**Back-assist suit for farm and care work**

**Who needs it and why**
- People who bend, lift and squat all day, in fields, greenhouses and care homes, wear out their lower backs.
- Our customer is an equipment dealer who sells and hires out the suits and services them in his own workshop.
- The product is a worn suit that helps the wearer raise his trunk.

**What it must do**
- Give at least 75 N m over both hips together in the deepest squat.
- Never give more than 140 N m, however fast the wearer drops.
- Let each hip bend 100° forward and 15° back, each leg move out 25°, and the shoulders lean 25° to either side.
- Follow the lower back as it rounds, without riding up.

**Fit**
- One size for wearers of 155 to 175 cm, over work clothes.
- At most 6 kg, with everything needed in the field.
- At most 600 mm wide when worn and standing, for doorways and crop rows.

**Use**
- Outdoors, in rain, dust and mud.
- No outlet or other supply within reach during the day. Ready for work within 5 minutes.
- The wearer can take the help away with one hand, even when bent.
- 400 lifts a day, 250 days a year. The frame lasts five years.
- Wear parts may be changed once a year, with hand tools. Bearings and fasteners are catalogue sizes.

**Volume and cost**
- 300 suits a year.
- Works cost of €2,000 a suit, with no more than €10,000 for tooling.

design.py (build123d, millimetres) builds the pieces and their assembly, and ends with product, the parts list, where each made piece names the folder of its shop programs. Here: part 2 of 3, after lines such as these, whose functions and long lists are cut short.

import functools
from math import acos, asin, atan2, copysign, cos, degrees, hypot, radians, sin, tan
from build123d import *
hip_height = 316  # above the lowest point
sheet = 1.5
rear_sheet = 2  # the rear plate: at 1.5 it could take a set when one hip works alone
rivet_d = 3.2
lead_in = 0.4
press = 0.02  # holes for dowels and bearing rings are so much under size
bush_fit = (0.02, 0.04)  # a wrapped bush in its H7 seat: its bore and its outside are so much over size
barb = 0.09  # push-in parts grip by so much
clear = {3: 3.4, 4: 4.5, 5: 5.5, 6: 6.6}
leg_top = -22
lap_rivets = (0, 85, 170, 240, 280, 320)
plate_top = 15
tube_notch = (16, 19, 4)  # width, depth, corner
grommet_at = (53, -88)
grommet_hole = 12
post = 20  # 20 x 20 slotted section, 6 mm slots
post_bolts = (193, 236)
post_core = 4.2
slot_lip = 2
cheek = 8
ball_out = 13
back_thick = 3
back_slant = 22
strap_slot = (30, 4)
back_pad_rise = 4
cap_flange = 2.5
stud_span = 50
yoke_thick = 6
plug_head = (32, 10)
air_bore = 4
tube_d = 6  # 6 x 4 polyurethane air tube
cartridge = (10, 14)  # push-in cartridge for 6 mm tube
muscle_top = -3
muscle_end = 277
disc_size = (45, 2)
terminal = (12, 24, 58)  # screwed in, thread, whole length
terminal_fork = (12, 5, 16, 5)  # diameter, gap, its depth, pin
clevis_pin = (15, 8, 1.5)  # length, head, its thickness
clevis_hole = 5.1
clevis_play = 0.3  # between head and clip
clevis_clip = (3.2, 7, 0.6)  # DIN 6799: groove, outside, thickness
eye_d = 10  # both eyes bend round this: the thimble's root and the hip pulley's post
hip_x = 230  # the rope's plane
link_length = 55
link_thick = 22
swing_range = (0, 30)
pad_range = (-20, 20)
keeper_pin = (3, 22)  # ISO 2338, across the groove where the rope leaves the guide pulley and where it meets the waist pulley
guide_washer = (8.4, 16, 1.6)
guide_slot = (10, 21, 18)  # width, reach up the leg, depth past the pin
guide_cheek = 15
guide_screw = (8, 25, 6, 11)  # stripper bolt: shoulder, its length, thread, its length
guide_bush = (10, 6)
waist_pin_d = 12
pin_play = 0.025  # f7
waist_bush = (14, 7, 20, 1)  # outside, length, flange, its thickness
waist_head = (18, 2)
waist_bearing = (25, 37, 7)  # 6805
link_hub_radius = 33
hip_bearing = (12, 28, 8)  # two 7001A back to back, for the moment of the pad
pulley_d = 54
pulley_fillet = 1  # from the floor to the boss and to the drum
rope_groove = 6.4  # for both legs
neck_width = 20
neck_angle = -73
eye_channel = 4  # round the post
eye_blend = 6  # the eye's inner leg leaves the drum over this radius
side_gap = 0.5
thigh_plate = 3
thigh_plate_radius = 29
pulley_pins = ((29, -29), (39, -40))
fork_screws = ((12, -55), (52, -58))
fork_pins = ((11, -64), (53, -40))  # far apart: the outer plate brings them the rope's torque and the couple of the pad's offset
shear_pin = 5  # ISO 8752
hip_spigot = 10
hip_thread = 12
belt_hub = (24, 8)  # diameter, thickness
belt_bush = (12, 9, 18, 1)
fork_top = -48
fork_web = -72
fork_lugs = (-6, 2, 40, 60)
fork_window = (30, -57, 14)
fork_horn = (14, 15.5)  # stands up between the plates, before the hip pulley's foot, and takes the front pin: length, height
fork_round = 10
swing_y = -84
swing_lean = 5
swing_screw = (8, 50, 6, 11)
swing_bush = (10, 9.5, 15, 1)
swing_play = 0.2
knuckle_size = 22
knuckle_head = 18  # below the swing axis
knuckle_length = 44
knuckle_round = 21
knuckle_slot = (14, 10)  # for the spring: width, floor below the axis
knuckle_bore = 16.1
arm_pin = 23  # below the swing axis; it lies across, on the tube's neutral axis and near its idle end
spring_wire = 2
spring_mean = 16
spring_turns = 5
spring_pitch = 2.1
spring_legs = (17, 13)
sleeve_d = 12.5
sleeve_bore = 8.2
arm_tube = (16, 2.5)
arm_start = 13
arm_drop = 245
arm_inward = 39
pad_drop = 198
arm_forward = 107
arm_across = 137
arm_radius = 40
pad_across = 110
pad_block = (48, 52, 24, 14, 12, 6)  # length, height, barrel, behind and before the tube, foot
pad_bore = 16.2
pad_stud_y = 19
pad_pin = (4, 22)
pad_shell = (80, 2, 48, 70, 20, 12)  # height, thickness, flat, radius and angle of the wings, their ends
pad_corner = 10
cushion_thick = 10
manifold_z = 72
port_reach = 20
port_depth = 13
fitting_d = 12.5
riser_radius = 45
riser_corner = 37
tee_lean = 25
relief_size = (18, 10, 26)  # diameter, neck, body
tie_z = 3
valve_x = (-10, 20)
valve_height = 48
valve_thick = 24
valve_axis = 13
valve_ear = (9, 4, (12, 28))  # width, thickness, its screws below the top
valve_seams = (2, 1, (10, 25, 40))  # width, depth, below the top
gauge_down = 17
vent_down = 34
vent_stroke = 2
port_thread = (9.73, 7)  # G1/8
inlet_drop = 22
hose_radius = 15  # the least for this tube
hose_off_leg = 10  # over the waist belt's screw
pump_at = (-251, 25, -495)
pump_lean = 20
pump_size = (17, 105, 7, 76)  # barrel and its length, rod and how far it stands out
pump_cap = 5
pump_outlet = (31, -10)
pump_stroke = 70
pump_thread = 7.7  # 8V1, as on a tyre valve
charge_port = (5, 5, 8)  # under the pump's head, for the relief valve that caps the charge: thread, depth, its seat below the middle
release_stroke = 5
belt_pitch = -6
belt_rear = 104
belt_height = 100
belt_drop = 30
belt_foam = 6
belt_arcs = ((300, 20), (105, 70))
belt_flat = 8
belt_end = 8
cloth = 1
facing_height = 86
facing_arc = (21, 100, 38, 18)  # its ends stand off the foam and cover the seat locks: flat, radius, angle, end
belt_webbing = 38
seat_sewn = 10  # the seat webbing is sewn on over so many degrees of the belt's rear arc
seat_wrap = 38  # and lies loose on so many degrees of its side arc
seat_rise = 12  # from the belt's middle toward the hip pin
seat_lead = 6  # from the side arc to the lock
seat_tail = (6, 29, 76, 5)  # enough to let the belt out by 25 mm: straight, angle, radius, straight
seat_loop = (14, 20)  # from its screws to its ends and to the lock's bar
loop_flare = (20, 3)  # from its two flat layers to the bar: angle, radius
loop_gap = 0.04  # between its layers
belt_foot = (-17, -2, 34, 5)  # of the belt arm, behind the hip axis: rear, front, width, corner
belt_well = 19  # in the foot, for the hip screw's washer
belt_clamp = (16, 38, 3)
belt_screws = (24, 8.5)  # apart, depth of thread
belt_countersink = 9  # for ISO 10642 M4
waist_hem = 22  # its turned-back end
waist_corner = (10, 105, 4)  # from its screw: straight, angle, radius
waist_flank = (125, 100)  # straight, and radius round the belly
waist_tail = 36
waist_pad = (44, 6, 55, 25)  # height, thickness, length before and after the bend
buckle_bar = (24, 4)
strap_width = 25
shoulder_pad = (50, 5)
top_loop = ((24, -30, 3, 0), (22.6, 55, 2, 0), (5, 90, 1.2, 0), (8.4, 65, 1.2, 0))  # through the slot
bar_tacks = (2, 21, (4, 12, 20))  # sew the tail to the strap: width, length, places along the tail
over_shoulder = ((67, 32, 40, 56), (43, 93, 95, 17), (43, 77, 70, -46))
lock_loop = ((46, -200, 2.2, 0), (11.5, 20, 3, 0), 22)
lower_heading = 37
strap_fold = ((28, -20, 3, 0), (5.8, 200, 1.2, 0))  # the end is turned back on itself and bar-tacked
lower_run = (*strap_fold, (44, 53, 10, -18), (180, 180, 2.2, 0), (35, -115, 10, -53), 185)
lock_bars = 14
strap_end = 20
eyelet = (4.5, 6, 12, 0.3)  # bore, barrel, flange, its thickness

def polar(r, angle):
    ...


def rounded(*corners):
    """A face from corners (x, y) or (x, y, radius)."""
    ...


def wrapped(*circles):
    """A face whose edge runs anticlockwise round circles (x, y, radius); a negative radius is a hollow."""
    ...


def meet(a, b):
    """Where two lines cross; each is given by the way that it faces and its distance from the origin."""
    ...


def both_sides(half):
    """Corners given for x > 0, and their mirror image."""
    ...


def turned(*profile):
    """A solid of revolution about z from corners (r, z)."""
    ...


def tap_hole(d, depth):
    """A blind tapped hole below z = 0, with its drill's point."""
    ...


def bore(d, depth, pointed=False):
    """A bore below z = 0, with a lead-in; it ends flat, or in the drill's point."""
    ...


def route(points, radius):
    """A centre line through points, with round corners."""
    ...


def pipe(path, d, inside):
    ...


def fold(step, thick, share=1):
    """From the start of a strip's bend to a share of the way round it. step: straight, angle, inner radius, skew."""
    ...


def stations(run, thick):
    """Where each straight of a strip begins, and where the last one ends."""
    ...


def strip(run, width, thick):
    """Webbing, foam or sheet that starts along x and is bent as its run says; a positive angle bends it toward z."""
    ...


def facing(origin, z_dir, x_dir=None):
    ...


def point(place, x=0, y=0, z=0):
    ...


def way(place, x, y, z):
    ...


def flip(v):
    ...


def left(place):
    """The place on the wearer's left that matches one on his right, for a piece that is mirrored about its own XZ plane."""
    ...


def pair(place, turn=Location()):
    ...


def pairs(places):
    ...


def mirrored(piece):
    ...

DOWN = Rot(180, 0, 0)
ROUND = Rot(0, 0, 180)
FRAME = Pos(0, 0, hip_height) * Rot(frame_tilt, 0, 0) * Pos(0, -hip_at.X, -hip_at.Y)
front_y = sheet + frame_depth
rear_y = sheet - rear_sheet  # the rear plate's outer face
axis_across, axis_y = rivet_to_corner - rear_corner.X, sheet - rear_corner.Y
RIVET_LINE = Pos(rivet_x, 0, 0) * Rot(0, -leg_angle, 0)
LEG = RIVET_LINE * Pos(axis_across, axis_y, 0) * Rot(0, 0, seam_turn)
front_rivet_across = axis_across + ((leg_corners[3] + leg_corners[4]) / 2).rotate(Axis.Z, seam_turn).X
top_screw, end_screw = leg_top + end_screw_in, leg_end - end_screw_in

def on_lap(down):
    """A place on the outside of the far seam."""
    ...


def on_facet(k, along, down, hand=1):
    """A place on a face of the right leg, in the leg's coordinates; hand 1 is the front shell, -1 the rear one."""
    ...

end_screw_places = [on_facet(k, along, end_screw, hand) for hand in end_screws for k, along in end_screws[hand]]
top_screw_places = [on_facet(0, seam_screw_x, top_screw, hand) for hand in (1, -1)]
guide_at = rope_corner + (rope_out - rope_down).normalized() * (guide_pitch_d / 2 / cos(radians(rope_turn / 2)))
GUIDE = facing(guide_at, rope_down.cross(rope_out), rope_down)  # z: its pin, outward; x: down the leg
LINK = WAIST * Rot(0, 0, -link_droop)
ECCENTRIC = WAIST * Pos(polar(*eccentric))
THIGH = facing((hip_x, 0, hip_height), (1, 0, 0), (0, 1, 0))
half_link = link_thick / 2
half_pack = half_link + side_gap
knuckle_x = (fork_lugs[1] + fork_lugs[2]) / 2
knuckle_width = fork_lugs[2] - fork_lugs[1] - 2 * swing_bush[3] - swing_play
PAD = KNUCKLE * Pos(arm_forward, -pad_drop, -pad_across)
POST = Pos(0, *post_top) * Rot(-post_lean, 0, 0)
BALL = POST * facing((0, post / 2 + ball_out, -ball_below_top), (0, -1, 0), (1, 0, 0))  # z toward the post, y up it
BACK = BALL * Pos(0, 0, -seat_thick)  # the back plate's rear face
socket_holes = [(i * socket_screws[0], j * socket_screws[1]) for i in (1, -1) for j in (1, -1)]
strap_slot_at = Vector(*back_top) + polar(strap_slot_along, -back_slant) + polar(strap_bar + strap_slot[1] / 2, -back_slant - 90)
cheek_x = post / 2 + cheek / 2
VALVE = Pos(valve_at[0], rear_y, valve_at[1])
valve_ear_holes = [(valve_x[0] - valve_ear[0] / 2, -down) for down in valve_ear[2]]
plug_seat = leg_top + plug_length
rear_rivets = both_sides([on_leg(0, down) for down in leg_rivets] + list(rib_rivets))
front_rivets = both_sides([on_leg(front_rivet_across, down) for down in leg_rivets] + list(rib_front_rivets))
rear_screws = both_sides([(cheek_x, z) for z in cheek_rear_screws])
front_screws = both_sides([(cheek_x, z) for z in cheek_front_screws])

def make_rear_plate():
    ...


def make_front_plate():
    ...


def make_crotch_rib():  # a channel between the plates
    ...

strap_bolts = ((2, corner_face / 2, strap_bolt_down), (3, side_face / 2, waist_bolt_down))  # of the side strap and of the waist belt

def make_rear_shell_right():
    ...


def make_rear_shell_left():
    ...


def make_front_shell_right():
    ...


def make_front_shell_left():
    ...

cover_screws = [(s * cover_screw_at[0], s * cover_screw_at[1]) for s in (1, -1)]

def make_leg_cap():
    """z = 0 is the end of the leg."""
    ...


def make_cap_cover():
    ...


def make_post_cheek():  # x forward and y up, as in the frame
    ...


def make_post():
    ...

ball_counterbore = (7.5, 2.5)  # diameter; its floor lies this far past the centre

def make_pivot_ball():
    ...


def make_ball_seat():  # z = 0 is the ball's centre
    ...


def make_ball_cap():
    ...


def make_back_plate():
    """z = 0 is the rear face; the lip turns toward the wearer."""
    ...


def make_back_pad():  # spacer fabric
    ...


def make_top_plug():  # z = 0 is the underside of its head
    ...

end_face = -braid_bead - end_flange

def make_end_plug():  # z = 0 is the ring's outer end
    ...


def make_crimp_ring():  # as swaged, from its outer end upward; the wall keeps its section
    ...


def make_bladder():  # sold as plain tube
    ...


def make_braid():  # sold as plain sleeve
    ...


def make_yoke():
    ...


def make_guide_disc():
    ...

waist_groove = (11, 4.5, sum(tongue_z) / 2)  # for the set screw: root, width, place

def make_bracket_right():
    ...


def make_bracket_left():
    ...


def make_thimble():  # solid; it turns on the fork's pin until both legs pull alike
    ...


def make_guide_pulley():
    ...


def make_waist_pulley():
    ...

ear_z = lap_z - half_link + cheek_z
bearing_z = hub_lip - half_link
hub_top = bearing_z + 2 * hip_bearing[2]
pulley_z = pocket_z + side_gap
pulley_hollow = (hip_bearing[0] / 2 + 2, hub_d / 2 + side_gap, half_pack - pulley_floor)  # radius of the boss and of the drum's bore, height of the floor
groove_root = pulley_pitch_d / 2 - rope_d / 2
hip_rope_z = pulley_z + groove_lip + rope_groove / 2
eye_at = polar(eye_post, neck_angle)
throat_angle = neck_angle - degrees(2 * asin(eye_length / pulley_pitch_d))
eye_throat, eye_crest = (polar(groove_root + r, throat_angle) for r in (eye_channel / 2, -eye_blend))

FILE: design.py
eye_mouth = eye_throat + polar(eye_channel / 2, throat_angle - 90)
groove_cutter = 20
groove_ends = (neck_angle - 205, neck_angle - 29)


def eye_pocket(inset=0):
    """For the rope's eye; its inner wall runs out tangent to the groove's root."""
    return wrapped((eye_at.X, eye_at.Y, eye_d / 2 + eye_channel - inset), (eye_crest.X, eye_crest.Y, -eye_blend - inset), (eye_mouth.X, eye_mouth.Y, eye_channel / 2 - inset))


def pulley_outline():
    """The drum, its neck and the foot that is pinned to the outer thigh plate."""
    side = polar(neck_width / 2, neck_angle + 90)
    clear_r = link_hub_radius + 2
    heel = fork_top + 1
    back = -side + polar((heel + side.Y) / sin(radians(neck_angle)), neck_angle)
    (x0, y0), (x1, y1) = pulley_pins
    with BuildSketch() as outline:
        Circle(pulley_d / 2)
        add(rounded(tuple(side)[:2], tuple(-side)[:2], (back.X, back.Y, 3), (x1 + 13, heel, 6), (x0 + 1, y0 + 8, 5), (*tuple(side + polar(clear_r + 1.5, neck_angle))[:2], 2.2)))
        fillet(outline.vertices().filter_by(lambda v: abs(hypot(v.X, v.Y) - pulley_d / 2) < 1e-4 and v.Y < -1), 2.2)
    return outline.sketch


@functools.cache
def make_hip_pulley_right():
    with BuildPart() as pulley:
        extrude(Pos(0, 0, pulley_z) * pulley_outline(), half_pack - pulley_z)
        with BuildSketch(Plane.XZ):  # the hollow, round a low boss that bears on the bearing's inner ring
            boss, drum, floor = pulley_hollow
            add(rounded((boss, -half_pack), (drum, -half_pack), (drum, floor, pulley_fillet), (boss, floor, pulley_fillet)))
            add(rounded((0, -half_pack), (boss + pulley_fillet, -half_pack), (boss + pulley_fillet, hub_top), (0, hub_top)))
        revolve(axis=Axis.Z, mode=Mode.SUBTRACT)
        with Locations(Pos(0, 0, hub_top) * DOWN):
            add(bore(hip_bearing[0], half_pack), mode=Mode.SUBTRACT)
        with BuildSketch(Plane.XY.offset(hip_rope_z)):
            SlotArc(Edge.make_circle(groove_root + groove_cutter / 2, start_angle=groove_ends[0], end_angle=groove_ends[1]), groove_cutter)
        extrude(amount=rope_groove / 2, both=True, mode=Mode.SUBTRACT)
        with BuildSketch(Plane.XY.offset(hip_rope_z + rope_groove / 2)):  # the rope's eye is laid over the post from the side, and the link's web keeps it on
            add(eye_pocket())
            with Locations(eye_at):
                Circle(eye_d / 2, mode=Mode.SUBTRACT)
        extrude(amount=-link_thick, mode=Mode.SUBTRACT)
        with Locations(*pulley_pins):
            Hole(shear_pin / 2)
    return pulley.part


def make_hip_pulley_left():
    return mirrored(make_hip_pulley_right())


def thigh_plate_outline():
    (x0, y0), (x1, y1) = fork_screws
    return wrapped((0, 0, thigh_plate_radius), (-22, -50, -21), (x0, fork_web + 10, 10), (x1, fork_web + 10, 10), (x1 + 1, -32, 12))


def thigh_plate_with(pins):
    with BuildPart() as plate:
        with BuildSketch():
            add(thigh_plate_outline())
            Circle(hip_spigot / 2, mode=Mode.SUBTRACT)
            with Locations(*fork_screws):
                Circle(clear[5] / 2, mode=Mode.SUBTRACT)
            with Locations(*pins):
                Circle(shear_pin / 2, mode=Mode.SUBTRACT)
        extrude(amount=thigh_plate / 2, both=True)
    return plate.part


def make_outer_thigh_plate():
    return thigh_plate_with(fork_pins + pulley_pins)


def make_inner_thigh_plate():
    return thigh_plate_with(fork_pins)


belt_arm_z = -half_pack - thigh_plate - side_gap
spigot_end = belt_arm_z - belt_hub[1] - belt_bush[3] - 0.2
hip_pin_top, spigot_r = half_pack + thigh_plate - 0.2, hip_spigot / 2 - 0.02
hip_pin_outer = [(spigot_r - 0.3, hip_pin_top), (spigot_r, hip_pin_top - 0.3), (spigot_r, half_pack - 0.2), (hip_bearing[0] / 2 - 0.5, half_pack - 0.2),
                 (hip_bearing[0] / 2, half_pack - 0.7), (hip_bearing[0] / 2, bearing_z), (hip_bearing[0] / 2 + 2, bearing_z)]
hip_pin_inner = [(spigot_r - 0.3, spigot_end), (spigot_r, spigot_end + 0.3), (spigot_r, -half_pack), (hip_bearing[0] / 2 + 2, -half_pack)]


def make_hip_pin():  # a spigot at each end centres a thigh plate
    with BuildPart() as pin:
        with BuildSketch(Plane.XZ):
            add(rounded((0, hip_pin_top), *hip_pin_outer, *reversed(hip_pin_inner), (0, spigot_end)))
        revolve(axis=Axis.Z)
        Hole(5 / 2)
        with Locations(Pos(0, 0, hip_pin_top), Pos(0, 0, spigot_end)):
            Hole(6 / 2, hip_thread)
    return pin.part


waist_head_z, waist_pin_r = half_link + side_gap, (waist_pin_d - pin_play) / 2
waist_pin_profile = [(waist_pin_r - 0.5, ear_z), (waist_pin_r, ear_z + 1), (waist_pin_r, waist_head_z, side_gap),
                     (waist_head[0] / 2, waist_head_z), (waist_head[0] / 2, waist_head_z + waist_head[1] - 0.5), (waist_head[0] / 2 - 0.5, waist_head_z + waist_head[1])]


def make_waist_pin():  # in double shear
    with BuildPart() as pin:
        with BuildSketch(Plane.XZ):
            add(rounded((0, ear_z), *waist_pin_profile, (0, waist_head_z + waist_head[1])))
            with Locations((waist_groove[0] / 2, waist_groove[2])):
                Rectangle(2, waist_groove[1], align=(Align.MIN, Align.CENTER), mode=Mode.SUBTRACT)
        revolve(axis=Axis.Z)
    return pin.part


# ---------------------------------------------------------------- thigh frame
slot_edge = Vector(knuckle_size / 2, knuckle_slot[1])  # the spring's free leg bears on it
spring_coil = spring_turns * 360 + 90 + degrees(atan2(slot_edge.X, slot_edge.Y) - acos((spring_mean + spring_wire) / 2 / slot_edge.length)) - swing_lean
spring_rise = spring_pitch * spring_coil / 360
spring_end = knuckle_x + spring_rise / 2
spring_hole = (2.5, 6)
fork_foot = swing_y - half_pack


def make_swing_fork():
    rear, gap, front, end = fork_lugs
    with BuildPart() as fork:
        with BuildSketch(Plane.YZ.offset(rear)):
            add(rounded((fork_top, -half_pack), (fork_top, half_pack), (fork_foot, half_pack, fork_round), (fork_foot, -half_pack, fork_round)))
        extrude(amount=end - rear)
        with Locations((end, fork_top)):
            Box(*fork_horn, 2 * half_pack, align=(Align.MAX, Align.MIN, Align.CENTER))
        with BuildSketch():
            add(rounded((gap, fork_web), (gap, 2 * swing_y), (front, 2 * swing_y), (front, fork_web)))
            with Locations(fork_window[:2]):
                Circle(fork_window[2] / 2)
            with Locations(*fork_screws):
                Circle(5 / 2)
            with Locations(*fork_pins):
                Circle(shear_pin / 2)
        extrude(amount=link_thick, both=True, mode=Mode.SUBTRACT)
        with Locations(facing((rear, swing_y, 0), (-1, 0, 0))):
            add(bore(swing_screw[0], swing_screw[1]), mode=Mode.SUBTRACT)  # the shoulder seats on its floor
            Hole(swing_screw[2] / 2)
        with Locations(*(facing((spring_end, fork_web, s * spring_mean / 2), (0, -1, 0)) for s in (1, -1))):
            Hole(spring_hole[0] / 2, spring_hole[1])
    return fork.part


ARM_PIN = Pos(0, -arm_pin, 0)


def knuckle_outline():
    """Seen from the front, x inward and y up. Its two shoulders meet the fork's web at the ends of the swing."""
    half, stop = knuckle_size / 2, fork_web - swing_y
    walls = [(180, half), (90 + swing_range[1] - swing_lean, stop), (90 + swing_range[1] / 2 - swing_lean, stop - 0.7), (90 - swing_lean, stop), (0, half)]
    return rounded((-half, -knuckle_length), *(tuple(meet(a, b))[:2] for a, b in zip(walls, walls[1:])), (half, -knuckle_length))


def make_knuckle():  # its head fills the fork, so that the two bushes stand far apart; the spring lies between them
    with BuildPart() as knuckle:
        extrude(Plane((0, 0, 0), x_dir=(0, 0, -1), z_dir=(1, 0, 0)) * knuckle_outline(), knuckle_width / 2, both=True)
        with BuildSketch(Plane.XZ.offset(knuckle_head)):
            Circle(knuckle_width)
            Circle(knuckle_round / 2, mode=Mode.SUBTRACT)
        extrude(amount=knuckle_length, mode=Mode.SUBTRACT)
        with Locations((0, -knuckle_slot[1], 0)):
            Box(knuckle_slot[0], knuckle_length, knuckle_length, align=(Align.CENTER, Align.MIN, Align.CENTER), mode=Mode.SUBTRACT)
        with Locations(*(facing((s * knuckle_width / 2, 0, 0), (s, 0, 0)) for s in (1, -1))):
            add(bore(swing_bush[0], knuckle_width / 2), mode=Mode.SUBTRACT)
        with Locations(facing((0, -knuckle_length, 0), (0, -1, 0))):
            add(bore(knuckle_bore, knuckle_length - arm_start), mode=Mode.SUBTRACT)
        with Locations(ARM_PIN):
            Hole(shear_pin / 2)
    return knuckle.part


def spring_path():
    """About z: the fixed leg points along y, the coil winds toward -z, and the free leg bears on the floor of the knuckle's slot."""
    coil = Edge.make_helix(spring_pitch, spring_rise, spring_mean / 2, normal=(0, 0, -1))
    coil = coil.rotate(Axis.Z, -degrees(atan2((coil @ 0).Y, (coil @ 0).X)))
    first, last = (Vector((coil % t).X, (coil % t).Y).normalized() for t in (0, 1))
    return Wire([Edge.make_line(coil @ 0 - first * spring_legs[0], coil @ 0), coil, Edge.make_line(coil @ 1, coil @ 1 + last * spring_legs[1])])


@functools.cache
def make_swing_spring_right():
    with BuildPart() as spring:
        for edge in spring_path().edges():
            sweep(Plane(edge @ 0, z_dir=edge % 0) * Face(Wire.make_circle(spring_wire / 2)), edge, is_frenet=True)
            if edge.geom_type != GeomType.LINE:
                with Locations(edge @ 0, edge @ 1):
                    Sphere(spring_wire / 2 + 0.04)  # where the legs leave the coil
    return spring.part


def make_swing_spring_left():
    return mirrored(make_swing_spring_right())


sleeve_length = knuckle_slot[0] - 2 * swing_play


def make_spring_sleeve():
    with BuildPart() as sleeve:
        Cylinder(sleeve_d / 2, sleeve_length, align=(Align.CENTER, Align.CENTER, Align.MIN))
        Hole(sleeve_bore / 2)
    return sleeve.part


arm_points = [(0, -arm_start, 0), (0, -arm_drop, 0), (arm_forward, -pad_drop, -arm_inward), (arm_forward, -pad_drop, -arm_across)]
arm_holes = [(ARM_PIN, shear_pin), (facing((arm_forward, -pad_drop, -pad_across), (1, 0, 0)), pad_pin[0] - press)]


@functools.cache
def make_thigh_arm_right():
    with BuildPart() as arm:
        add(pipe(route(arm_points, arm_radius), arm_tube[0], arm_tube[0] - 2 * arm_tube[1]))
        for place, d in arm_holes:
            with Locations(place):
                Hole(d / 2, arm_tube[0])
    return arm.part


def make_thigh_arm_left():
    return mirrored(make_thigh_arm_right())


pad_slot_width = pad_pin[0] + 0.3
pad_slot = 2 * (pad_block[4] * tan(radians(pad_range[1])) + pad_pin[0] / 2 / cos(radians(pad_range[1])))


def make_pad_block():  # z along the thigh arm, x away from the thigh
    length, height, barrel, behind, before, foot = pad_block
    with BuildPart() as block:
        with BuildSketch(Plane.YZ.offset(-behind)):
            RectangleRounded(height, length, 5)
            with GridLocations(2 * pad_stud_y, 0, 2, 1):
                Circle(clear[4] / 2, mode=Mode.SUBTRACT)
        extrude(amount=foot)
        with BuildSketch(Plane.YZ.offset(-behind)):
            Rectangle(barrel, length)
        extrude(amount=behind + before)
        Hole(pad_bore / 2)
        with BuildSketch(Plane.YZ):
            SlotOverall(pad_slot, pad_slot_width)
        extrude(amount=before, mode=Mode.SUBTRACT)
    return block.part


def pad_run(under=0):
    """The pad's shell, or what lies so far inside it."""
    _, _, flat, radius, angle, end = pad_shell
    return (end, angle, radius - under, 0), (flat, angle, radius - under, 0), end


def pad_place(under, thick):
    return (stations(pad_run(under), thick)[1] * Pos(pad_shell[2] / 2, 0, -thick / 2)).inverse()


def pad_layer(under, thick, height):
    """A layer of the thigh pad, with z = 0 at the middle of its back."""
    run = pad_run(under)
    places = stations(run, thick)
    with BuildPart() as layer:
        add(strip(run, height, thick))
        ends = [e for e in layer.edges() if abs(e.length - thick) < 1e-4 and min(abs((e.center() - p.position).length - height / 2) for p in (places[0], places[-1])) < 1e-4]
        fillet(ends, pad_corner)
    return pad_place(under, thick) * layer.part


def make_pad_shell():
    with BuildPart() as shell:
        add(pad_layer(0, pad_shell[1], pad_shell[0]))
        with GridLocations(0, 2 * pad_stud_y, 1, 2):
            Hole(4 / 2)
    return shell.part


def make_pad_cushion():  # spacer fabric
    with BuildPart() as cushion:
        add(pad_layer(cushion_thick, cushion_thick, pad_shell[0]))
    return cushion.part


# ---------------------------------------------------------------- air lines
port_r = (tube_d - barb) / 2
valve_side_ports = [facing((valve_x[1], -valve_axis, -down), (1, 0, 0), (0, 1, 0)) for down in (vent_down, gauge_down)]
valve_inlet = facing((0, -valve_axis, -valve_height), (0, 0, -1), (-1, 0, 0))


def make_valve_block():
    (x0, x1), (wide, thick, (upper, lower)) = valve_x, valve_ear
    with BuildPart() as block:
        with BuildSketch(Plane.XZ):
            add(rounded((x0, -valve_height, 3), (x1, -valve_height, 3), (x1, 0, 3), (x0, 0, 3)))
        extrude(amount=valve_thick)
        with BuildSketch(Plane.XZ):
            add(rounded((x0 - wide, -lower - 5, 3), (x0, -lower - 5, 3.2), (x0, -lower - 9), (0, -lower - 9), (0, 9 - upper), (x0, 9 - upper), (x0, 5 - upper, 3.2), (x0 - wide, 5 - upper, 3)))
            with Locations(*valve_ear_holes):
                Circle(clear[3] / 2, mode=Mode.SUBTRACT)
        extrude(amount=thick)
        with Locations(*((0, -valve_thick, -down) for down in valve_seams[2])):
            Box(valve_height, 2 * valve_seams[1], valve_seams[0], mode=Mode.SUBTRACT)
        with Locations((0, -valve_axis, 0)):
            Hole(air_bore / 2)
            add(bore(*cartridge, pointed=True), mode=Mode.SUBTRACT)
        with Locations(valve_inlet, *valve_side_ports):
            add(tap_hole(*port_thread), mode=Mode.SUBTRACT)
        with Locations(*valve_side_ports):
            Hole(air_bore / 2, x1)
    return block.part


def fitting(*ways):
    """A push-in union for 6 mm tube, with a port along each way."""
    r, ports = fitting_d / 2, [facing((0, 0, 0), w) for w in ways]
    with BuildPart() as union:
        Sphere(r - 0.5)
        with Locations(*ports):
            add(turned((0, 0), (r - 1, 0), (r - 1, 7), (r, 8), (r, port_reach - 3), (r - 2, port_reach - 3), (r - 2, port_reach - 1.2), (r - 0.5, port_reach - 1.2), (r - 0.5, port_reach), (0, port_reach)))
            add(turned((0, -air_bore / 2), (air_bore / 2, -air_bore / 2), (air_bore / 2, port_reach - port_depth), (port_r, port_reach - port_depth), (port_r, port_reach), (0, port_reach)), mode=Mode.SUBTRACT)
    return union.part


def make_elbow():
    return fitting((0, 0, -1), (-1, 0, 0))


def make_tee():
    return fitting((0, 0, -1), (-1, 0, 0), (1, 0, 0))


def make_relief_valve():
    """It has the line's full bore, and blows off at its side; z = 0 is the mouth of the tee that its stem is pushed into."""
    d, neck, body = relief_size
    end = -neck - body
    with BuildPart() as valve:
        add(turned((air_bore / 2, port_depth), (tube_d / 2, port_depth), (tube_d / 2, -1), (5.5, -1), (5.5, -neck), (d / 2, -neck, 2), (d / 2, end + 3, 2), (5.5, end + 3), (5.5, end),
                   (port_r, end), (port_r, end + port_depth), (air_bore / 2, end + port_depth)))
        with Locations(facing((d / 2 - 2, 0, -neck - 8), (1, 0, 0))):
            Cylinder(4, 7, align=(Align.CENTER, Align.CENTER, Align.MIN))
    return valve.part


def make_cartridge():
    r, deep = (cartridge[0] + barb) / 2, cartridge[1]
    return turned((port_r, 2), (4, 2), (4, 0), (r, 0), (r, 0.5 - deep), (r - 0.5, -deep), (air_bore / 2, -deep), (air_bore / 2, 2 - deep), (port_r, 2 - deep))

def port_body(across, high):
    """The G1/8 thread and the hexagon of a screw-in valve; z = 0 is its sealing face."""
    with BuildPart() as body:
        with BuildSketch():
            RegularPolygon(across / 2, 6, major_radius=False)
        extrude(amount=high)
        Cylinder(port_thread[0] / 2, port_thread[1] - 1, align=(Align.CENTER, Align.CENTER, Align.MAX))
    return body.part


def make_inlet_elbow():
    with BuildPart() as valve:
        add(port_body(14, 9))
        add(Pos(0, 0, inlet_drop) * fitting((1, 0, 0)))
        Cylinder(5, inlet_drop - 3, align=(Align.CENTER, Align.CENTER, Align.MIN))
        Hole(air_bore / 2, inlet_drop)
    return valve.part


def make_vent_body():
    with BuildPart() as valve:
        add(port_body(16, 6))
        Cylinder(8, 18, align=(Align.CENTER, Align.CENTER, Align.MIN))
        Hole(air_bore / 2)
    return valve.part


def make_vent_button():
    return turned((0, 4), (air_bore / 2 - 0.02, 4), (air_bore / 2 - 0.02, 18 + vent_stroke), (7, 18 + vent_stroke), (7, 27, 1.5), (0, 27))


def make_gauge():
    with BuildPart() as gauge:
        add(port_body(13, 6))
        add(turned((0, 0), (6, 0), (6, 6), (7.5, 6), (7.5, 15, 1), (6.2, 15), (6.2, 14.5), (0, 14.5)))
        Hole(air_bore / 2, 8)
    return gauge.part


def make_grommet(thick=sheet):
    """z = 0 is the outside of the plate."""
    r = grommet_hole / 2
    return turned((tube_d / 2, 2), (r + 3, 2, 1.5), (r + 3, 0), (r, 0), (r, -thick), (r + 0.8, -thick), (r - 0.5, -thick - 3), (tube_d / 2, -thick - 3))


def make_blind_grommet():
    with BuildPart() as grommet:
        add(make_grommet(rear_sheet))
        Cylinder(tube_d / 2 + 0.5, rear_sheet, align=(Align.CENTER, Align.CENTER, Align.MAX))
    return grommet.part


riser_at = point(LEG, 0, 0, riser_corner)
ELBOW = Pos(riser_at.X, axis_y, manifold_z)
TEE = Pos(0, axis_y, manifold_z) * Rot(-tee_lean, 0, 0)
seated = port_reach - port_depth  # from a fitting's centre to the end of its tube
cross_tube = riser_at.X - 2 * seated
PUMP = Pos(*pump_at) * Rot(0, pump_lean, 0)
COUPLING = PUMP * Pos(pump_outlet[0], 0, pump_outlet[1])
coupling_top = 52


def make_riser_tube():
    foot = point(LEG, 0, 0, plug_head[1] - plug_seat + 2 - cartridge[1])
    return pipe(route([foot - riser_at, (0, 0, 0), (0, 0, manifold_z - seated - riser_at.Z)], riser_radius), tube_d, air_bore)


def make_cross_tube():
    return turned((air_bore / 2, 0), (tube_d / 2, 0), (tube_d / 2, cross_tube), (air_bore / 2, cross_tube))


relief_mouth = port_reach + relief_size[1] + relief_size[2]
feed_points = [point(TEE, 0, 0, port_depth - relief_mouth), point(TEE, 0, 0, -relief_mouth - 12), point(VALVE, 0, -valve_axis, 10), point(VALVE, 0, -valve_axis, 2 - cartridge[1])]
feed_way = feed_points[2] - feed_points[1]
TIE = facing(feed_points[1] + feed_way * ((tie_z - feed_points[1].Z) / feed_way.Z), -feed_way, feed_way.cross(Vector(0, 1, 0)))


def make_feed_tube():
    return pipe(route(feed_points, 25), tube_d, air_bore)


def make_tube_tie():
    """A cable tie on an edge clip, which holds the feed tube off the rear plate's edge; drawn in the frame's coordinates."""
    edge, x, middle = plate_top - tube_notch[1], TIE.position.X, (rear_y + sheet) / 2
    with BuildPart() as tie:
        with Locations((x, middle, edge + 1)):
            Box(5, rear_sheet + 2, 6, align=(Align.CENTER, Align.CENTER, Align.MAX))
        with Locations((x, middle, edge)):
            Box(5, rear_sheet, 6, align=(Align.CENTER, Align.CENTER, Align.MAX), mode=Mode.SUBTRACT)
        with Locations((x, sheet, edge + 1)):
            Box(5, 2, tie_z - edge - 2, align=(Align.CENTER, Align.CENTER, Align.MIN))
        with Locations(TIE):
            Cylinder(tube_d / 2 + 1, 3.5)
            with Locations((tube_d / 2 + 1, -2, 0)):
                Box(4, 4, 5)
            Cylinder(tube_d / 2, 20, mode=Mode.SUBTRACT)
    return tie.part


def along_left_leg(down):
    return flip(point(RIVET_LINE, front_rivet_across, front_y + hose_off_leg, -down))


def make_fill_hose():
    start = point(VALVE * valve_inlet, seated, 0, inlet_drop)
    x, z, beside = -grommet_at[0], grommet_at[1], -hip_x - half_link - 12
    points = [start, start + Vector(-27, 0, 0), (x, rear_y - 17, z), (x, front_y + 21, z), along_left_leg(190), along_left_leg(355), (beside, 66, -350), (beside, 50, -428),
              (-215, 48, -428), point(COUPLING, 0, 0, coupling_top + 14), point(COUPLING, 0, 0, coupling_top - port_depth)]
    return pipe(route(points, hose_radius), tube_d, air_bore)


def make_hose_clip():  # z = 0 is its adhesive face
    with BuildPart() as clip:
        Box(16, 16, 2, align=(Align.CENTER, Align.CENTER, Align.MIN))
        with BuildSketch(Plane.YZ):
            add(rounded((-4.5, 0), (4.5, 0), (4.5, hose_off_leg + 4.5, 4.4), (-4.5, hose_off_leg + 4.5, 4.4)))
            with Locations((0, hose_off_leg)):
                Circle(tube_d / 2, mode=Mode.SUBTRACT)
        extrude(amount=5, both=True)
    return clip.part


sleeve_z = (30, coupling_top - 2)


def make_release_valve():
    """On the hose's end, at the wearer's left hand: it takes the pump through a check valve, and stays open to the air once its sleeve is slid down. z = 0 is the middle of the pump's head."""
    low, high = sleeve_z[0] - release_stroke, sleeve_z[1]
    return turned((air_bore / 2, 2), (pump_thread / 2, 2), (pump_thread / 2, 8), (6.5, 8), (6.5, low), (5, low), (5, high), (6.5, high), (6.5, coupling_top),
                  (port_r, coupling_top), (port_r, coupling_top - port_depth), (air_bore / 2, coupling_top - port_depth))


def make_release_sleeve():
    low, high = sleeve_z
    with BuildPart() as sleeve:
        add(turned((5.03, low), (9.5, low, 1.5), (9.5, high, 1.5), (5.03, high)))
        with Locations(Rot(0, 0, 30) * facing((9, 0, high - 7), (1, 0, 0))):  # the cap of its detent
            Cylinder(2, 3, align=(Align.CENTER, Align.CENTER, Align.MIN))
    return sleeve.part


def make_pump_head():
    with BuildPart() as head:
        with Locations(Plane.YZ):
            add(turned((0, -22), (4, -22), (4, -19), (6, -19), (6, -8), (8, -8), (9, -7), (9, 9), (8.2, 9.5), (9, 10), (9, 16, 3), (0, 16)))
            with Locations((0, 0, -10)):
                Hole(air_bore / 2, 12)
        with Locations((0, 0, 8)):
            Cylinder(7, 5, align=(Align.CENTER, Align.CENTER, Align.MIN), mode=Mode.SUBTRACT)
            Hole(pump_thread / 2, 7)
            Hole(air_bore / 2, 12)
        with Locations((0, 0, -charge_port[2])):
            Cylinder(4.5, 5, align=(Align.CENTER, Align.CENTER, Align.MAX), mode=Mode.SUBTRACT)
            Cylinder(charge_port[0] / 2, charge_port[1], align=(Align.CENTER, Align.CENTER, Align.MIN), mode=Mode.SUBTRACT)
    return head.part


def make_charge_relief():
    """It caps the charge, ahead of the fill check; z = 0 is its sealing face."""
    r, end = charge_port[0] / 2, charge_port[1] - 0.5
    return turned((0, end), (r, end), (r, 0), (4, 0), (4, -10, 1), (0, -10))


def make_pump_collar():
    return turned((6, -19), (8, -19, 1), (8, -8), (6, -8))


def make_pump_cap():
    r = pump_size[0] / 2 + 0.5
    return turned((0, 0), (r, 0, 2), (r, pump_cap), (0, pump_cap))


def make_pump_barrel():
    d, length, rod, _ = pump_size
    with BuildPart() as barrel:
        add(turned((rod / 2 + 0.05, 0), (d / 2, 0, 1), (d / 2, pump_cap - length), (rod / 2 + 0.05, pump_cap - length)))
        with BuildSketch(Plane.YZ.offset(6)):
            with Locations((0, pump_outlet[1])):
                Circle(5.5)
        extrude(amount=pump_outlet[0] - 19 - 6)
        with Locations(facing((pump_outlet[0] - 19, 0, pump_outlet[1]), (1, 0, 0))):
            Hole(4, 3)
            Hole(air_bore / 2, 6)
    return barrel.part


def make_pump_plunger():
    _, _, rod, out = pump_size
    return turned((0, -30), (rod / 2, -30), (rod / 2, pump_stroke), (6, pump_stroke), (6, out, 2), (0, out))


# ---------------------------------------------------------------- harness
BELT = Pos(0, 0, hip_height) * Rot(belt_pitch, 0, 0)


def belt_run(under, thick, side=(belt_flat, *belt_arcs[1], belt_end)):
    (r1, a1), (flat, r2, a2, end) = belt_arcs[0], side
    return (end, a2, r2 - under - thick, 0), (flat, 2 * a1, r1 - under - thick, 0), (flat, a2, r2 - under - thick, 0), end


def belt_place(run, under, thick):
    """Of a layer that lies so far under the belt's outside."""
    middle = stations(run, thick)[1] * Pos(run[1][0], 0, 0) * fold(run[1], thick, 0.5)
    return facing((0, under + thick / 2 - belt_rear, -belt_drop), (0, 1, 0), (1, 0, 0)) * middle.inverse()


foam_run, facing_run = belt_run(cloth, belt_foam), belt_run(0, cloth, facing_arc)


def make_belt_pad():
    return strip(foam_run, belt_height, belt_foam)


def make_belt_facing():
    return strip(facing_run, facing_height, cloth)


# Each end of the seat belt is a webbing that is sewn under the facing and reeved through a ladder lock, so that the belt is set 25 mm in or out a side.
# A short loop holds the lock to the belt arm, whose foot trails the hip pin: the pull lines the arm up.
bar_radius = (buckle_bar[1] + cloth) / 2
seat_run = ((seat_lead, seat_sewn, belt_arcs[0][0] - 2 * cloth, -seat_rise), (belt_flat / cos(radians(seat_rise)), seat_wrap, belt_arcs[1][0] - 2 * cloth, -seat_rise),
            (seat_lead, -180, buckle_bar[1] / 2, 0), (seat_tail[0], -seat_tail[1], seat_tail[2], seat_rise), seat_tail[3])
SEWN = belt_place(belt_run(cloth, cloth), cloth, cloth) * stations(belt_run(cloth, cloth), cloth)[2] * Rot(0, 0, -seat_rise) * stations(seat_run, cloth)[1].inverse()
TO_LOCK = stations(seat_run, cloth)[2] * Pos(seat_lead + lock_bars / 2, 0, -bar_radius)
TO_SCREWS = TO_LOCK * Pos(lock_bars / 2 + seat_loop[1], 0, 0)
SEAT = Pos(0, 0, -(SEWN * TO_SCREWS).position.Z) * SEWN  # the screws lie level with the hip pin
BELT_ARM = facing((hip_x + belt_arm_z, 0, 0), (-1, 0, 0), (0, 1, 0))  # x forward, z toward the wearer
FOOT = BELT_ARM.inverse() * SEAT * TO_SCREWS * Rot(0, 0, seat_rise) * Pos(0, 0, -cloth)  # the arm's face that the loop is clamped to
foot_holes = [Pos(0, s * belt_screws[0] / 2, 0) for s in (1, -1)]
loop_holes = [(Rot(0, 0, seat_rise) * place).position for place in foot_holes]
flare_angle, flare_radius = loop_flare
loop_slant = (bar_radius * cos(radians(flare_angle)) - (cloth + loop_gap) / 2 - (flare_radius + cloth / 2) * (1 - cos(radians(flare_angle)))) / sin(radians(flare_angle))
loop_leg = sum(seat_loop) - (flare_radius + cloth / 2 + bar_radius) * sin(radians(flare_angle)) - loop_slant * cos(radians(flare_angle))
loop_run = ((loop_leg, -flare_angle, flare_radius, 0), (loop_slant, 180 + 2 * flare_angle, buckle_bar[1] / 2, 0), (loop_slant, -flare_angle, flare_radius, 0), loop_leg)
LOOP = Pos(seat_loop[0], 0, -(cloth + loop_gap) / 2) * ROUND  # from the middle between its screws


@functools.cache
def make_seat_webbing_right():
    return strip(seat_run, belt_webbing, cloth)


def make_seat_webbing_left():
    return mirrored(make_seat_webbing_right())


def make_seat_loop():  # folded round the lock's bar; both layers are clamped
    with BuildPart() as loop:
        add(strip(loop_run, belt_webbing, cloth))
        with Locations(*(LOOP.inverse() * Pos(hole) for hole in loop_holes)):
            Hole(clear[4] / 2, 2 * cloth)
    return loop.part


def belt_arm_outline():
    rear, front, width, corner = belt_foot
    side = width / 2 - corner
    return wrapped((0, 0, belt_hub[0] / 2), (front - corner, side, corner), (rear + corner, side, corner), (rear + corner, -side, corner), (front - corner, -side, corner))


def make_belt_arm():  # swivels on the hip pin, and brings the seat load from the belt's line out to it
    with BuildPart() as arm:
        extrude(belt_arm_outline(), 40)
        split(bisect_by=Plane(FOOT), keep=Keep.BOTTOM)
        with Locations((belt_foot[1], 0, belt_hub[1])):
            Box(60, 60, 60, align=(Align.MIN, Align.CENTER, Align.MIN), mode=Mode.SUBTRACT)
        with Locations((0, 0, belt_hub[1])):
            Cylinder(belt_well / 2, 40, align=(Align.CENTER, Align.CENTER, Align.MIN), mode=Mode.SUBTRACT)
            add(bore(belt_bush[0], belt_hub[1]), mode=Mode.SUBTRACT)
        with Locations(*(FOOT * place for place in foot_holes)):
            add(tap_hole(4, belt_screws[1]), mode=Mode.SUBTRACT)
    return arm.part


def make_belt_clamp():
    with BuildPart() as bar:
        with BuildSketch():
            RectangleRounded(*belt_clamp[:2], 3)
        extrude(amount=belt_clamp[2])
        with Locations(*(Pos(0, 0, belt_clamp[2]) * place for place in foot_holes)):
            CounterSinkHole(clear[4] / 2, belt_countersink / 2, counter_sink_angle=90)
    return bar.part


def barred_frame(length, width, thick, bars):
    """The side rails and round bars of a webbing buckle."""
    with BuildPart() as frame:
        with BuildSketch(Plane.XZ.offset(width / 2 + 1)):
            SlotOverall(length, thick)
        extrude(amount=3)
        mirror(about=Plane.XZ)
        with Locations(*(Pos(x, 0, 0) * Rot(90, 0, 0) for x in bars)):
            Cylinder(buckle_bar[1] / 2, width + 4)
    return frame.part


def make_buckle():
    with BuildPart() as buckle:
        add(barred_frame(2 * buckle_bar[0] + 14, belt_webbing, 9, (-buckle_bar[0], buckle_bar[0])))
        with BuildSketch():
            RectangleRounded(2 * buckle_bar[0] - 12, belt_webbing + 12, 4)
        extrude(amount=5.5, both=True)
    return buckle.part


def make_ladder_lock():
    return barred_frame(lock_bars + 18, strap_width, 8, (-lock_bars / 2, lock_bars / 2))


def make_seat_lock():  # a flat metal one, as on a climbing harness
    return barred_frame(lock_bars + 8, belt_webbing, 5, (-lock_bars / 2, lock_bars / 2))


def make_glide():
    """Pinches two layers of webbing between its bars; z = 0 lies between the layers."""
    with BuildPart() as glide:
        with BuildSketch():
            RectangleRounded(20, strap_width + 7, 3)
        extrude(amount=3.5, both=True)
        Box(20, strap_width + 1, 2 * cloth - 0.3, mode=Mode.SUBTRACT)
        with GridLocations(8, 0, 2, 1):
            Box(4, strap_width + 1, 8, mode=Mode.SUBTRACT)
    return glide.part


def make_keeper():
    with BuildPart() as glide:
        with BuildSketch():
            RectangleRounded(24, strap_width + 7, 3)
        extrude(amount=3, both=True)
        Box(24, strap_width + 1, cloth, mode=Mode.SUBTRACT)
        with GridLocations(10, 0, 2, 1):
            Box(5, strap_width + 1, 8, mode=Mode.SUBTRACT)
    return glide.part


upper_run = (*top_loop, *over_shoulder, *lock_loop)
upper_stations = stations(upper_run, cloth)
UPPER = (BACK * Location(strap_slot_at, -back_slant) * facing((0, strap_slot[1] / 2 + 0.8, 0.9), (0, 0, -1), (0, 1, 0))) * upper_stations[3].inverse()
lower_stations = stations(lower_run, cloth)
ANCHOR = LEG * on_facet(*strap_bolts[0]) * Rot(0, 0, 90 - lower_heading)
LOWER = ANCHOR * Pos(-strap_end, 0, cloth / 2) * lower_stations[2].inverse()
LOCK = LOWER * lower_stations[3] * Pos(lower_run[3][0] + lock_bars / 2, 0, copysign(lower_run[3][2] + cloth / 2, lower_run[3][1]))
eyelet_at = (LOWER.inverse() * ANCHOR).position.X  # along the turned-back end
pad_offset = (cloth + shoulder_pad[1]) / 2
pad_bend = over_shoulder[1]
pad_skew = degrees(atan2(tan(radians(pad_bend[3])) * (pad_bend[2] + cloth / 2), pad_bend[2] + cloth / 2 - pad_offset))
shoulder_run = ((pad_bend[0] / 2 + 10, pad_bend[1], pad_bend[2] - shoulder_pad[1], pad_skew), pad_bend[0] / 2 + 10)
SHOULDER = UPPER * upper_stations[5] * Pos(pad_bend[0], 0, pad_offset) * Rot(0, 0, pad_skew - pad_bend[3]) * Pos(-shoulder_run[0][0], 0, 0)


@functools.cache
def make_shoulder_strap_right():
    with BuildPart() as strap:
        add(strip(upper_run, strap_width, cloth))
        with Locations(*((along, 0, cloth / 2) for along in bar_tacks[2])):
            Box(*bar_tacks[:2], cloth)  # the stitches close the loop round the back plate's bar
    return strap.part


def make_shoulder_strap_left():
    return mirrored(make_shoulder_strap_right())


@functools.cache
def make_shoulder_pad_right():
    return strip(shoulder_run, *shoulder_pad)


def make_shoulder_pad_left():
    return mirrored(make_shoulder_pad_right())


@functools.cache
def make_side_strap_right():
    with BuildPart() as strap:
        add(strip(lower_run, strap_width, cloth))
        with Locations((eyelet_at, 0, 0)):
            Hole(eyelet[1] / 2, 3 * cloth)
    return strap.part


def make_side_strap_left():
    return mirrored(make_side_strap_right())


# Each half of the waist belt is screwed to its leg like the side strap, and is set at the buckle.
waist_bolt = (LEG * on_facet(*strap_bolts[1])).position
WAIST_ANCHOR = facing(waist_bolt, (0, 1, 0), (1, 0, 0))
waist_start = ((waist_hem, *strap_fold[0][1:]), strap_fold[1], (strap_end + waist_corner[0], *waist_corner[1:], 0), (waist_flank[0], 180 - waist_corner[1], waist_flank[1], 0))
waist_stations = stations((*waist_start, 0), cloth)
WEBBING = WAIST_ANCHOR * Pos(-strap_end, 0, cloth / 2) * waist_stations[2].inverse()
waist_eyelet_at = (WEBBING.inverse() * WAIST_ANCHOR).position.X
waist_front = (WEBBING * waist_stations[-1]).position
waist_run = (*waist_start, (waist_front.X - buckle_bar[0], -180, buckle_bar[1] / 2, 0), waist_tail)
waist_pad_run = ((waist_pad[2], waist_start[3][1], waist_flank[1] - waist_pad[1], 0), waist_pad[3])
WAIST_PAD = WEBBING * waist_stations[3] * Pos(waist_flank[0] - waist_pad[2], 0, (cloth + waist_pad[1]) / 2)
BUCKLE = facing((0, waist_front.Y + bar_radius, waist_front.Z), (0, 1, 0), (1, 0, 0))


def make_waist_webbing():
    with BuildPart() as webbing:
        add(strip(waist_run, belt_webbing, cloth))
        with Locations((waist_eyelet_at, 0, 0)):
            Hole(eyelet[1] / 2, 3 * cloth)
    return webbing.part


def make_waist_pad():
    return strip(waist_pad_run, *waist_pad[:2])


eyelet_high = 2 * cloth + 0.1


def make_eyelet():  # as set: its rims bite into both layers
    hole, barrel, flange, rim = eyelet
    return turned((hole / 2, 0), (flange / 2, 0), (flange / 2, rim), (barrel / 2, rim), (barrel / 2, eyelet_high - rim), (flange / 2, eyelet_high - rim), (flange / 2, eyelet_high), (hole / 2, eyelet_high))


# ---------------------------------------------------------------- standard parts
def socketed(shape, across, top, deep):
    with BuildPart() as screw:
        add(shape)
        with BuildSketch(Plane.XY.offset(top)):
            RegularPolygon(across / 2, 6, major_radius=False)
        extrude(amount=-deep, mode=Mode.SUBTRACT)
    return screw.part


def shank(d, length):
    return (0, -length), (0.38 * d, -length), (d / 2, 0.12 * d - length)


def make_button_screw(d, length):
    r, high, key = {3: (2.85, 1.65, 2), 4: (3.8, 2.2, 2.5), 5: (4.75, 2.75, 3), 6: (5.25, 3.3, 4)}[d]
    return socketed(turned(*shank(d, length), (d / 2, 0), (r, 0), (r, 0.15 * high), (0.8 * r, 0.68 * high, r / 2), (0.5 * r, high), (0, high)), key, high, 0.6 * high)


def make_flange_screw(length):  # ISO 7380-2 M6
    return socketed(turned(*shank(6, length), (3, 0), (6.8, 0), (6.8, 1.2), (5, 1.2), (4.2, 2.6, 2.5), (2.6, 3.3), (0, 3.3)), 4, 3.3, 2)


def make_cap_screw(d, length):
    r = {4: 3.5, 5: 4.25}[d]
    return socketed(turned(*shank(d, length), (d / 2, 0), (r, 0), (r, 0.9 * d), (r - 0.08 * d, d), (0, d)), d - 1, d, d / 2)


def make_countersunk_screw(d, length):
    return socketed(turned(*shank(d, length), (d / 2, -0.62 * d), (1.12 * d, 0), (0, 0)), (d + 1) / 2, 0, 0.37 * d)


def make_set_screw(length):  # M4
    return socketed(turned(*shank(4, length), (2, 0), (0, 0)), 2, 0, 2)


def make_shoulder_screw(shoulder, length, d, thread):
    r = shoulder / 2 - 0.02
    return socketed(turned(*shank(d, length + thread), (d / 2, -length), (r, -length), (r, 0), (6.5, 0), (6.5, 4.5), (6, 5), (0, 5)), 4, 5, 3)


def make_nut(d, across, high, crown=0):
    with BuildPart() as nut:
        with BuildSketch():
            RegularPolygon(across / 2, 6, major_radius=False)
        extrude(amount=high)
        Cylinder(across / 2 - 0.25, high + crown, align=(Align.CENTER, Align.CENTER, Align.MIN))
        Hole(d / 2)
    return nut.part


def make_ring(inside, outside, high):
    return turned((inside / 2, 0), (outside / 2, 0), (outside / 2, high), (inside / 2, high))


def make_flanged_bush(inside, outside, length, flange, thick):
    """A wrapped bush, as fitted; z = 0 is the face that its flange lies on."""
    inside, outside = inside + bush_fit[0], outside + bush_fit[1]
    return turned((inside / 2, thick), (flange / 2, thick), (flange / 2, 0), (outside / 2, 0), (outside / 2, thick - length), (inside / 2, thick - length))


def make_dowel(d, length):
    return turned((0, 0), (0.4 * d, 0), (d / 2, 0.1 * d), (d / 2, length - 0.1 * d), (0.4 * d, length), (0, length))


def make_spring_pin(length):  # ISO 8752, as its hole closes it
    r = shear_pin / 2 + press
    return turned((r - 1, 0), (r - 0.3, 0), (r, 0.9), (r, length - 0.9), (r - 0.3, length), (r - 1, length))


def make_rivet(grip=2 * sheet):  # ISO 15983, as set
    r = rivet_d / 2
    return turned((0.9, 1.1), (2, 1.1, 3), (3.1, 0.2), (3.1, 0), (r, 0), (r, -grip), (2.4, -grip), (2.4, -grip - 2, 1), (0.9, -grip - 2))


def make_clinch_nut(d):
    neck, body, high = {3: (4.2, 6.3, 1.5), 4: (5.4, 7.9, 2)}[d]
    return turned((d / 2, -0.9), (neck / 2, -0.9), (neck / 2, 0), (body / 2, 0), (body / 2, high), (d / 2, high))


def make_stud(length):  # M4
    return turned((0, 0), (2, 0), (2, length - 0.48), (1.55, length), (0, length))


def make_slot_nut():  # for the 6 mm slot; z = 0 bears under the lips
    with BuildPart() as nut:
        with BuildSketch(Plane.XZ):
            add(rounded(*both_sides([(2.9, 1), (2.9, 0), (5.5, 0), (5.5, -1), (3.5, -3)])))
        extrude(amount=7.5, both=True)
        Hole(4 / 2)
    return nut.part


def make_post_cap():
    with BuildPart() as cap:
        with BuildSketch():
            RectangleRounded(post, post, 1)
        extrude(amount=2)
        chamfer(cap.faces().sort_by(Axis.Z)[-1].edges(), 0.6)
        Cylinder((post_core + barb) / 2, 7, align=(Align.CENTER, Align.CENTER, Align.MAX))
    return cap.part


def make_tube_plug():  # its soft ribs are drawn as the tube's bore bends them back
    r, tip = arm_tube[0] / 2, (arm_tube[0] + barb) / 2 - arm_tube[1]
    ribs = [corner for z in (-2, -5.5, -9) for corner in ((tip - 1, z), (tip, z), (tip, z - 1), (tip - 1, z - 2))]
    return turned((0, 3), (r, 3, 2), (r, 0), (tip - 1, 0), *ribs, (tip - 1, -12), (0, -12))


fork_tip = terminal[0] - terminal[2]
fork_eye = fork_tip + terminal_fork[3] + 2
FORK_EYE = facing((0, 0, fork_eye), (1, 0, 0), (0, 0, -1))  # z: its pin; x: down the rope
CLEVIS_HEAD = FORK_EYE * Pos(0, 0, terminal_fork[0] / 2)
clip_seat = terminal_fork[0] + clevis_play


def make_rope_fork():
    """z = 0 is the muscle's end."""
    inside, (d, gap, deep, _) = terminal[0], terminal_fork
    with BuildPart() as fork:
        add(turned((0, inside), (2.4, inside), (3, inside - 0.6), (3, fork_tip + deep + 6), (d / 2, fork_tip + deep + 2), (d / 2, fork_tip, 2), (0, fork_tip)))
        with Locations((0, 0, fork_tip)):
            Box(gap, d, deep, align=(Align.CENTER, Align.CENTER, Align.MIN), mode=Mode.SUBTRACT)
        with Locations(FORK_EYE):
            Hole(clevis_hole / 2)
    return fork.part


def make_clevis_pin():
    """z = 0 is the underside of its head."""
    r, root, (length, head, high), end = terminal_fork[3] / 2, clevis_clip[0] / 2, clevis_pin, clip_seat + clevis_clip[2] + 0.05
    return turned((0, high), (head / 2, high, lead_in), (head / 2, 0), (r, 0), (r, -clip_seat), (root, -clip_seat), (root, -end), (r, -end), (r, lead_in - length), (r - lead_in, -length), (0, -length))


def make_clevis_clip():  # it opens toward -x
    groove, outside, thick = clevis_clip
    with BuildPart() as clip:
        with BuildSketch():
            Circle(outside / 2)
            Circle(groove / 2, mode=Mode.SUBTRACT)
            Rectangle(outside, 0.85 * groove, align=(Align.MAX, Align.CENTER), mode=Mode.SUBTRACT)
        extrude(amount=thick)
    return clip.part


# ---------------------------------------------------------------- places
LEGS = FRAME * LEG
MUSCLE_END = LEGS * Pos(0, 0, end_face - muscle_end)
LINKS = FRAME * LINK
HUB = LINKS * Pos(link_length, 0, 0)
GUIDES = FRAME * GUIDE
TERMINAL = facing(MUSCLE_END.position, way(LEGS, 0, 0, 1), way(GUIDES, 0, 1, 0))  # the fork is locked so that the rope's legs meet the guide pulley side by side; its clip faces the leg's window
ECCENTRICS = FRAME * ECCENTRIC
COVERS = LEGS * Pos(0, 0, cap_flange - leg_top)
BELT_ARMS = BELT * BELT_ARM
CLAMP = BELT_ARMS * FOOT * Pos(0, 0, 2 * cloth)
SEATS = BELT * SEAT
ANCHORS = [FRAME * ANCHOR, FRAME * WAIST_ANCHOR]
SHELL = PAD * facing((-pad_block[3], 0, 0), (-1, 0, 0), (0, 0, 1))
SPRING = THIGH * facing((spring_end, swing_y, 0), (1, 0, 0), (0, 0, -1))
REAR = FRAME * facing((0, rear_y, 0), (0, -1, 0), (1, 0, 0))  # x and y as the frame's x and z
FRONT = FRAME * facing((0, front_y + sheet, 0), (0, 1, 0), (-1, 0, 0))
valve_ports = [FRAME * VALVE * port for port in valve_side_ports]
outer_face = half_pack + thigh_plate


def rear(x, z, out=0):
    return REAR * Pos(x, z, out)


def front(x, z):
    return FRONT * Pos(-x, z, 0)


if __name__ == "__main__":
    leg_cap, post_cheek, top_plug, end_plug, crimp_ring, bladder, braid = make_leg_cap(), make_post_cheek(), make_top_plug(), make_end_plug(), make_crimp_ring(), make_bladder(), make_braid()
    yoke, guide_disc, guide_pulley, waist_pulley, hip_pin, waist_pin = make_yoke(), make_guide_disc(), make_guide_pulley(), make_waist_pulley(), make_hip_pin(), make_waist_pin()
    outer_plate, inner_plate, fork, knuckle, sleeve = make_outer_thigh_plate(), make_inner_thigh_plate(), make_swing_fork(), make_knuckle(), make_spring_sleeve()
    block, pad_back, cushion, webbing = make_pad_block(), make_pad_shell(), make_pad_cushion(), make_waist_webbing()
    belt_arm, clamp_bar, arm_bush = make_belt_arm(), make_belt_clamp(), make_flanged_bush(hip_spigot, *belt_bush)
    elbow, push_in, riser, cross, grommet, rivet = make_elbow(), make_cartridge(), make_riser_tube(), make_cross_tube(), make_grommet(), make_rivet()
    rear_grommet, rear_rivet = make_grommet(rear_sheet), make_rivet(rear_sheet + sheet)
    m3x8, m4x8, m4x10, m5x12, m6x12 = (make_button_screw(*size) for size in ((3, 8), (4, 8), (4, 10), (5, 12), (6, 12)))
    m5x35, m5x45, m3x16, sunk_m4, grub = make_cap_screw(5, 35), make_cap_screw(5, 45), make_countersunk_screw(3, 16), make_countersunk_screw(4, 12), make_set_screw(12)
    nut4, nut5, nut6, clinch3, clinch4, stud = make_nut(4, 7, 3.2, 1.8), make_nut(5, 8, 4.7, 1.5), make_nut(6, 10, 5.2), make_clinch_nut(3), make_clinch_nut(4), make_stud(16)
    inner_ring, outer_ring = make_ring(hip_bearing[0], 17.1, hip_bearing[2]), make_ring(17.3, hip_bearing[1], hip_bearing[2])
    waist_inner, waist_outer = make_ring(waist_bearing[0], 28.8, waist_bearing[2]), make_ring(29, *waist_bearing[1:])
    big_bush, small_bush = make_flanged_bush(waist_pin_d, *waist_bush), make_flanged_bush(swing_screw[0], *swing_bush)
    plain_bush, thrust_washer = make_ring(guide_screw[0] + bush_fit[0], guide_bush[0] + bush_fit[1], guide_bush[1]), make_ring(*guide_washer)
    hip_washer, strap_washer, flange_screw = make_ring(6.4, 18, 1.6), make_ring(4.3, 12, 1), make_flange_screw(10)
    guide_pin, swing_pin, rope_fork, tube_plug = make_shoulder_screw(*guide_screw), make_shoulder_screw(*swing_screw), make_rope_fork(), make_tube_plug()
    drum_pin, fork_pin, socket_pin, pad_dowel, keeper_dowel = make_spring_pin(16), make_spring_pin(28), make_spring_pin(20), make_dowel(*pad_pin), make_dowel(*keeper_pin)
    thimble, thimble_pin, pin_clip = make_thimble(), make_clevis_pin(), make_clevis_clip()
    cap_cover, glide, keeper, lock, strap_eyelet = make_cap_cover(), make_glide(), make_keeper(), make_ladder_lock(), make_eyelet()
    seat_lock, lock_strap, waist_foam = make_seat_lock(), make_seat_loop(), make_waist_pad()
    bearing_places = pairs([HUB * Pos(0, 0, bearing_z + k * hip_bearing[2]) for k in range(2)])

    assembly = Compound(children=[
        rear(0, 0, -rear_sheet) * make_rear_plate(),  # Rear plate-1
        rear(0, 0, -front_y - rear_sheet) * make_front_plate(),  # Front plate-1
        FRAME * Pos(0, sheet, 0) * make_crotch_rib(),  # Crotch rib-1
        LEGS * make_rear_shell_right(),  # Rear shell right-1
        LEGS * make_front_shell_right(),  # Front shell right-1
        left(LEGS) * ROUND * make_rear_shell_left(),  # Rear shell left-1
        left(LEGS) * ROUND * make_front_shell_left(),  # Front shell left-1
        *[rear(*at) * rear_rivet for at in rear_rivets],  # Rear rivet
        *[front(*at) * rivet for at in front_rivets],  # Rivet
        *[place * rivet for place in pairs([LEGS * on_lap(down) for down in lap_rivets])],  # Lap rivet
        *[FRAME * facing((s * cheek_x, 0, 0), (1, 0, 0), (0, 1, 0)) * post_cheek for s in (1, -1)],  # Post cheek
        *[rear(*at) * m4x8 for at in rear_screws],  # Cheek screw
        *[front(*at) * m4x8 for at in front_screws],  # Cheek screw
        FRAME * POST * make_post(),  # Post-1
        FRAME * POST * make_post_cap(),  # Post cap-1
        *[FRAME * POST * facing((post / 2 + cheek, 0, -down), (1, 0, 0)) * m5x45 for down in post_bolts],  # Post bolt
        *[FRAME * POST * facing((-post / 2 - cheek, 0, -down), (-1, 0, 0)) * nut5 for down in post_bolts],  # Post nut

        FRAME * BALL * Pos(0, 0, ball_out + slot_lip) * Rot(0, 180, 0) * make_slot_nut(),  # Slot nut-1
        FRAME * BALL * make_pivot_ball(),  # Pivot ball-1
        FRAME * BALL * Pos(0, 0, ball_counterbore[1]) * DOWN * make_cap_screw(4, 16),  # Ball screw-1
        FRAME * BALL * make_ball_cap(),  # Ball cap-1
        FRAME * BALL * make_ball_seat(),  # Ball seat-1
        FRAME * BACK * make_back_plate(),  # Back plate-1
        *[FRAME * BACK * Pos(x, y, -back_thick) * DOWN * m3x16 for x, y in socket_holes],  # Socket screw
        FRAME * BACK * Pos(0, back_pad_rise, -back_thick) * DOWN * make_back_pad(),  # Back pad-1
        *[place * leg_cap for place in pair(LEGS * Pos(0, 0, -leg_top), ROUND)],  # Leg cap
        *[place * cap_cover for place in pair(COVERS, ROUND)],  # Cap cover
        *[place * Pos(x, y, sheet) * m3x8 for place in pair(COVERS, ROUND) for x, y in cover_screws],  # Cover screw
        *[place * m4x8 for place in pairs([LEGS * p for p in top_screw_places])],  # Cap screw
        *[place * top_plug for place in pair(LEGS * Pos(0, 0, -plug_seat))],  # Top plug
        *[place * push_in for place in pair(LEGS * Pos(0, 0, plug_head[1] - plug_seat))],  # Cartridge
        *[place * yoke for place in pair(LEGS * Pos(0, 0, -plug_seat - yoke_thick))],  # Yoke
        *[place * m5x35 for place in pairs([LEGS * Pos(s * stud_span / 2, 0, -plug_seat - yoke_thick) * DOWN for s in (1, -1)])],  # Yoke screw
        *[place * bladder for place in pair(LEGS * Pos(0, 0, -muscle_top))],  # Bladder
        *[place * braid for place in pair(LEGS * Pos(0, 0, -muscle_top))],  # Braid
        *[place * crimp_ring for place in pair(LEGS * Pos(0, 0, -muscle_top) * DOWN)],  # Top ring
        *[place * crimp_ring for place in pair(LEGS * Pos(0, 0, -muscle_end))],  # End ring
        *[place * end_plug for place in pair(LEGS * Pos(0, 0, -muscle_end))],  # End plug
        *[place * guide_disc for place in pair(MUSCLE_END * DOWN)],  # Guide disc
        *[place * rope_fork for place in pair(TERMINAL)],  # Rope fork
        *[place * thimble for place in pair(TERMINAL * FORK_EYE)],  # Thimble
        *[place * thimble_pin for place in pair(TERMINAL * CLEVIS_HEAD)],  # Clevis pin
        *[place * pin_clip for place in pair(TERMINAL * CLEVIS_HEAD * Pos(0, 0, -clip_seat) * DOWN)],  # Clevis clip
        *[place * nut6 for place in pair(MUSCLE_END * Pos(0, 0, -disc_size[1]) * DOWN)],  # Stud nut
        FRAME * Pos(*guide_at) * make_bracket_right(),  # Bracket right-1
        FRAME * Pos(*flip(guide_at)) * make_bracket_left(),  # Bracket left-1
        *[place * m4x8 for place in pairs([LEGS * p for p in end_screw_places])],  # Bracket screw
        *[place * m4x10 for place in pair(LEGS * on_lap(end_screw))],  # Lap screw
        *[place * guide_pulley for place in pair(GUIDES)],  # Guide pulley
        *[place * plain_bush for place in pair(GUIDES * Pos(0, 0, -guide_bush[1] / 2))],  # Guide bush
        *[place * thrust_washer for place in pairs([GUIDES * turn * Pos(0, 0, guide_slot[0] / 2 - guide_washer[2]) for turn in (Location(), DOWN)])],  # Guide washer
        *[place * guide_pin for place in pair(GUIDES * Pos(0, 0, -guide_cheek) * DOWN)],  # Guide pin
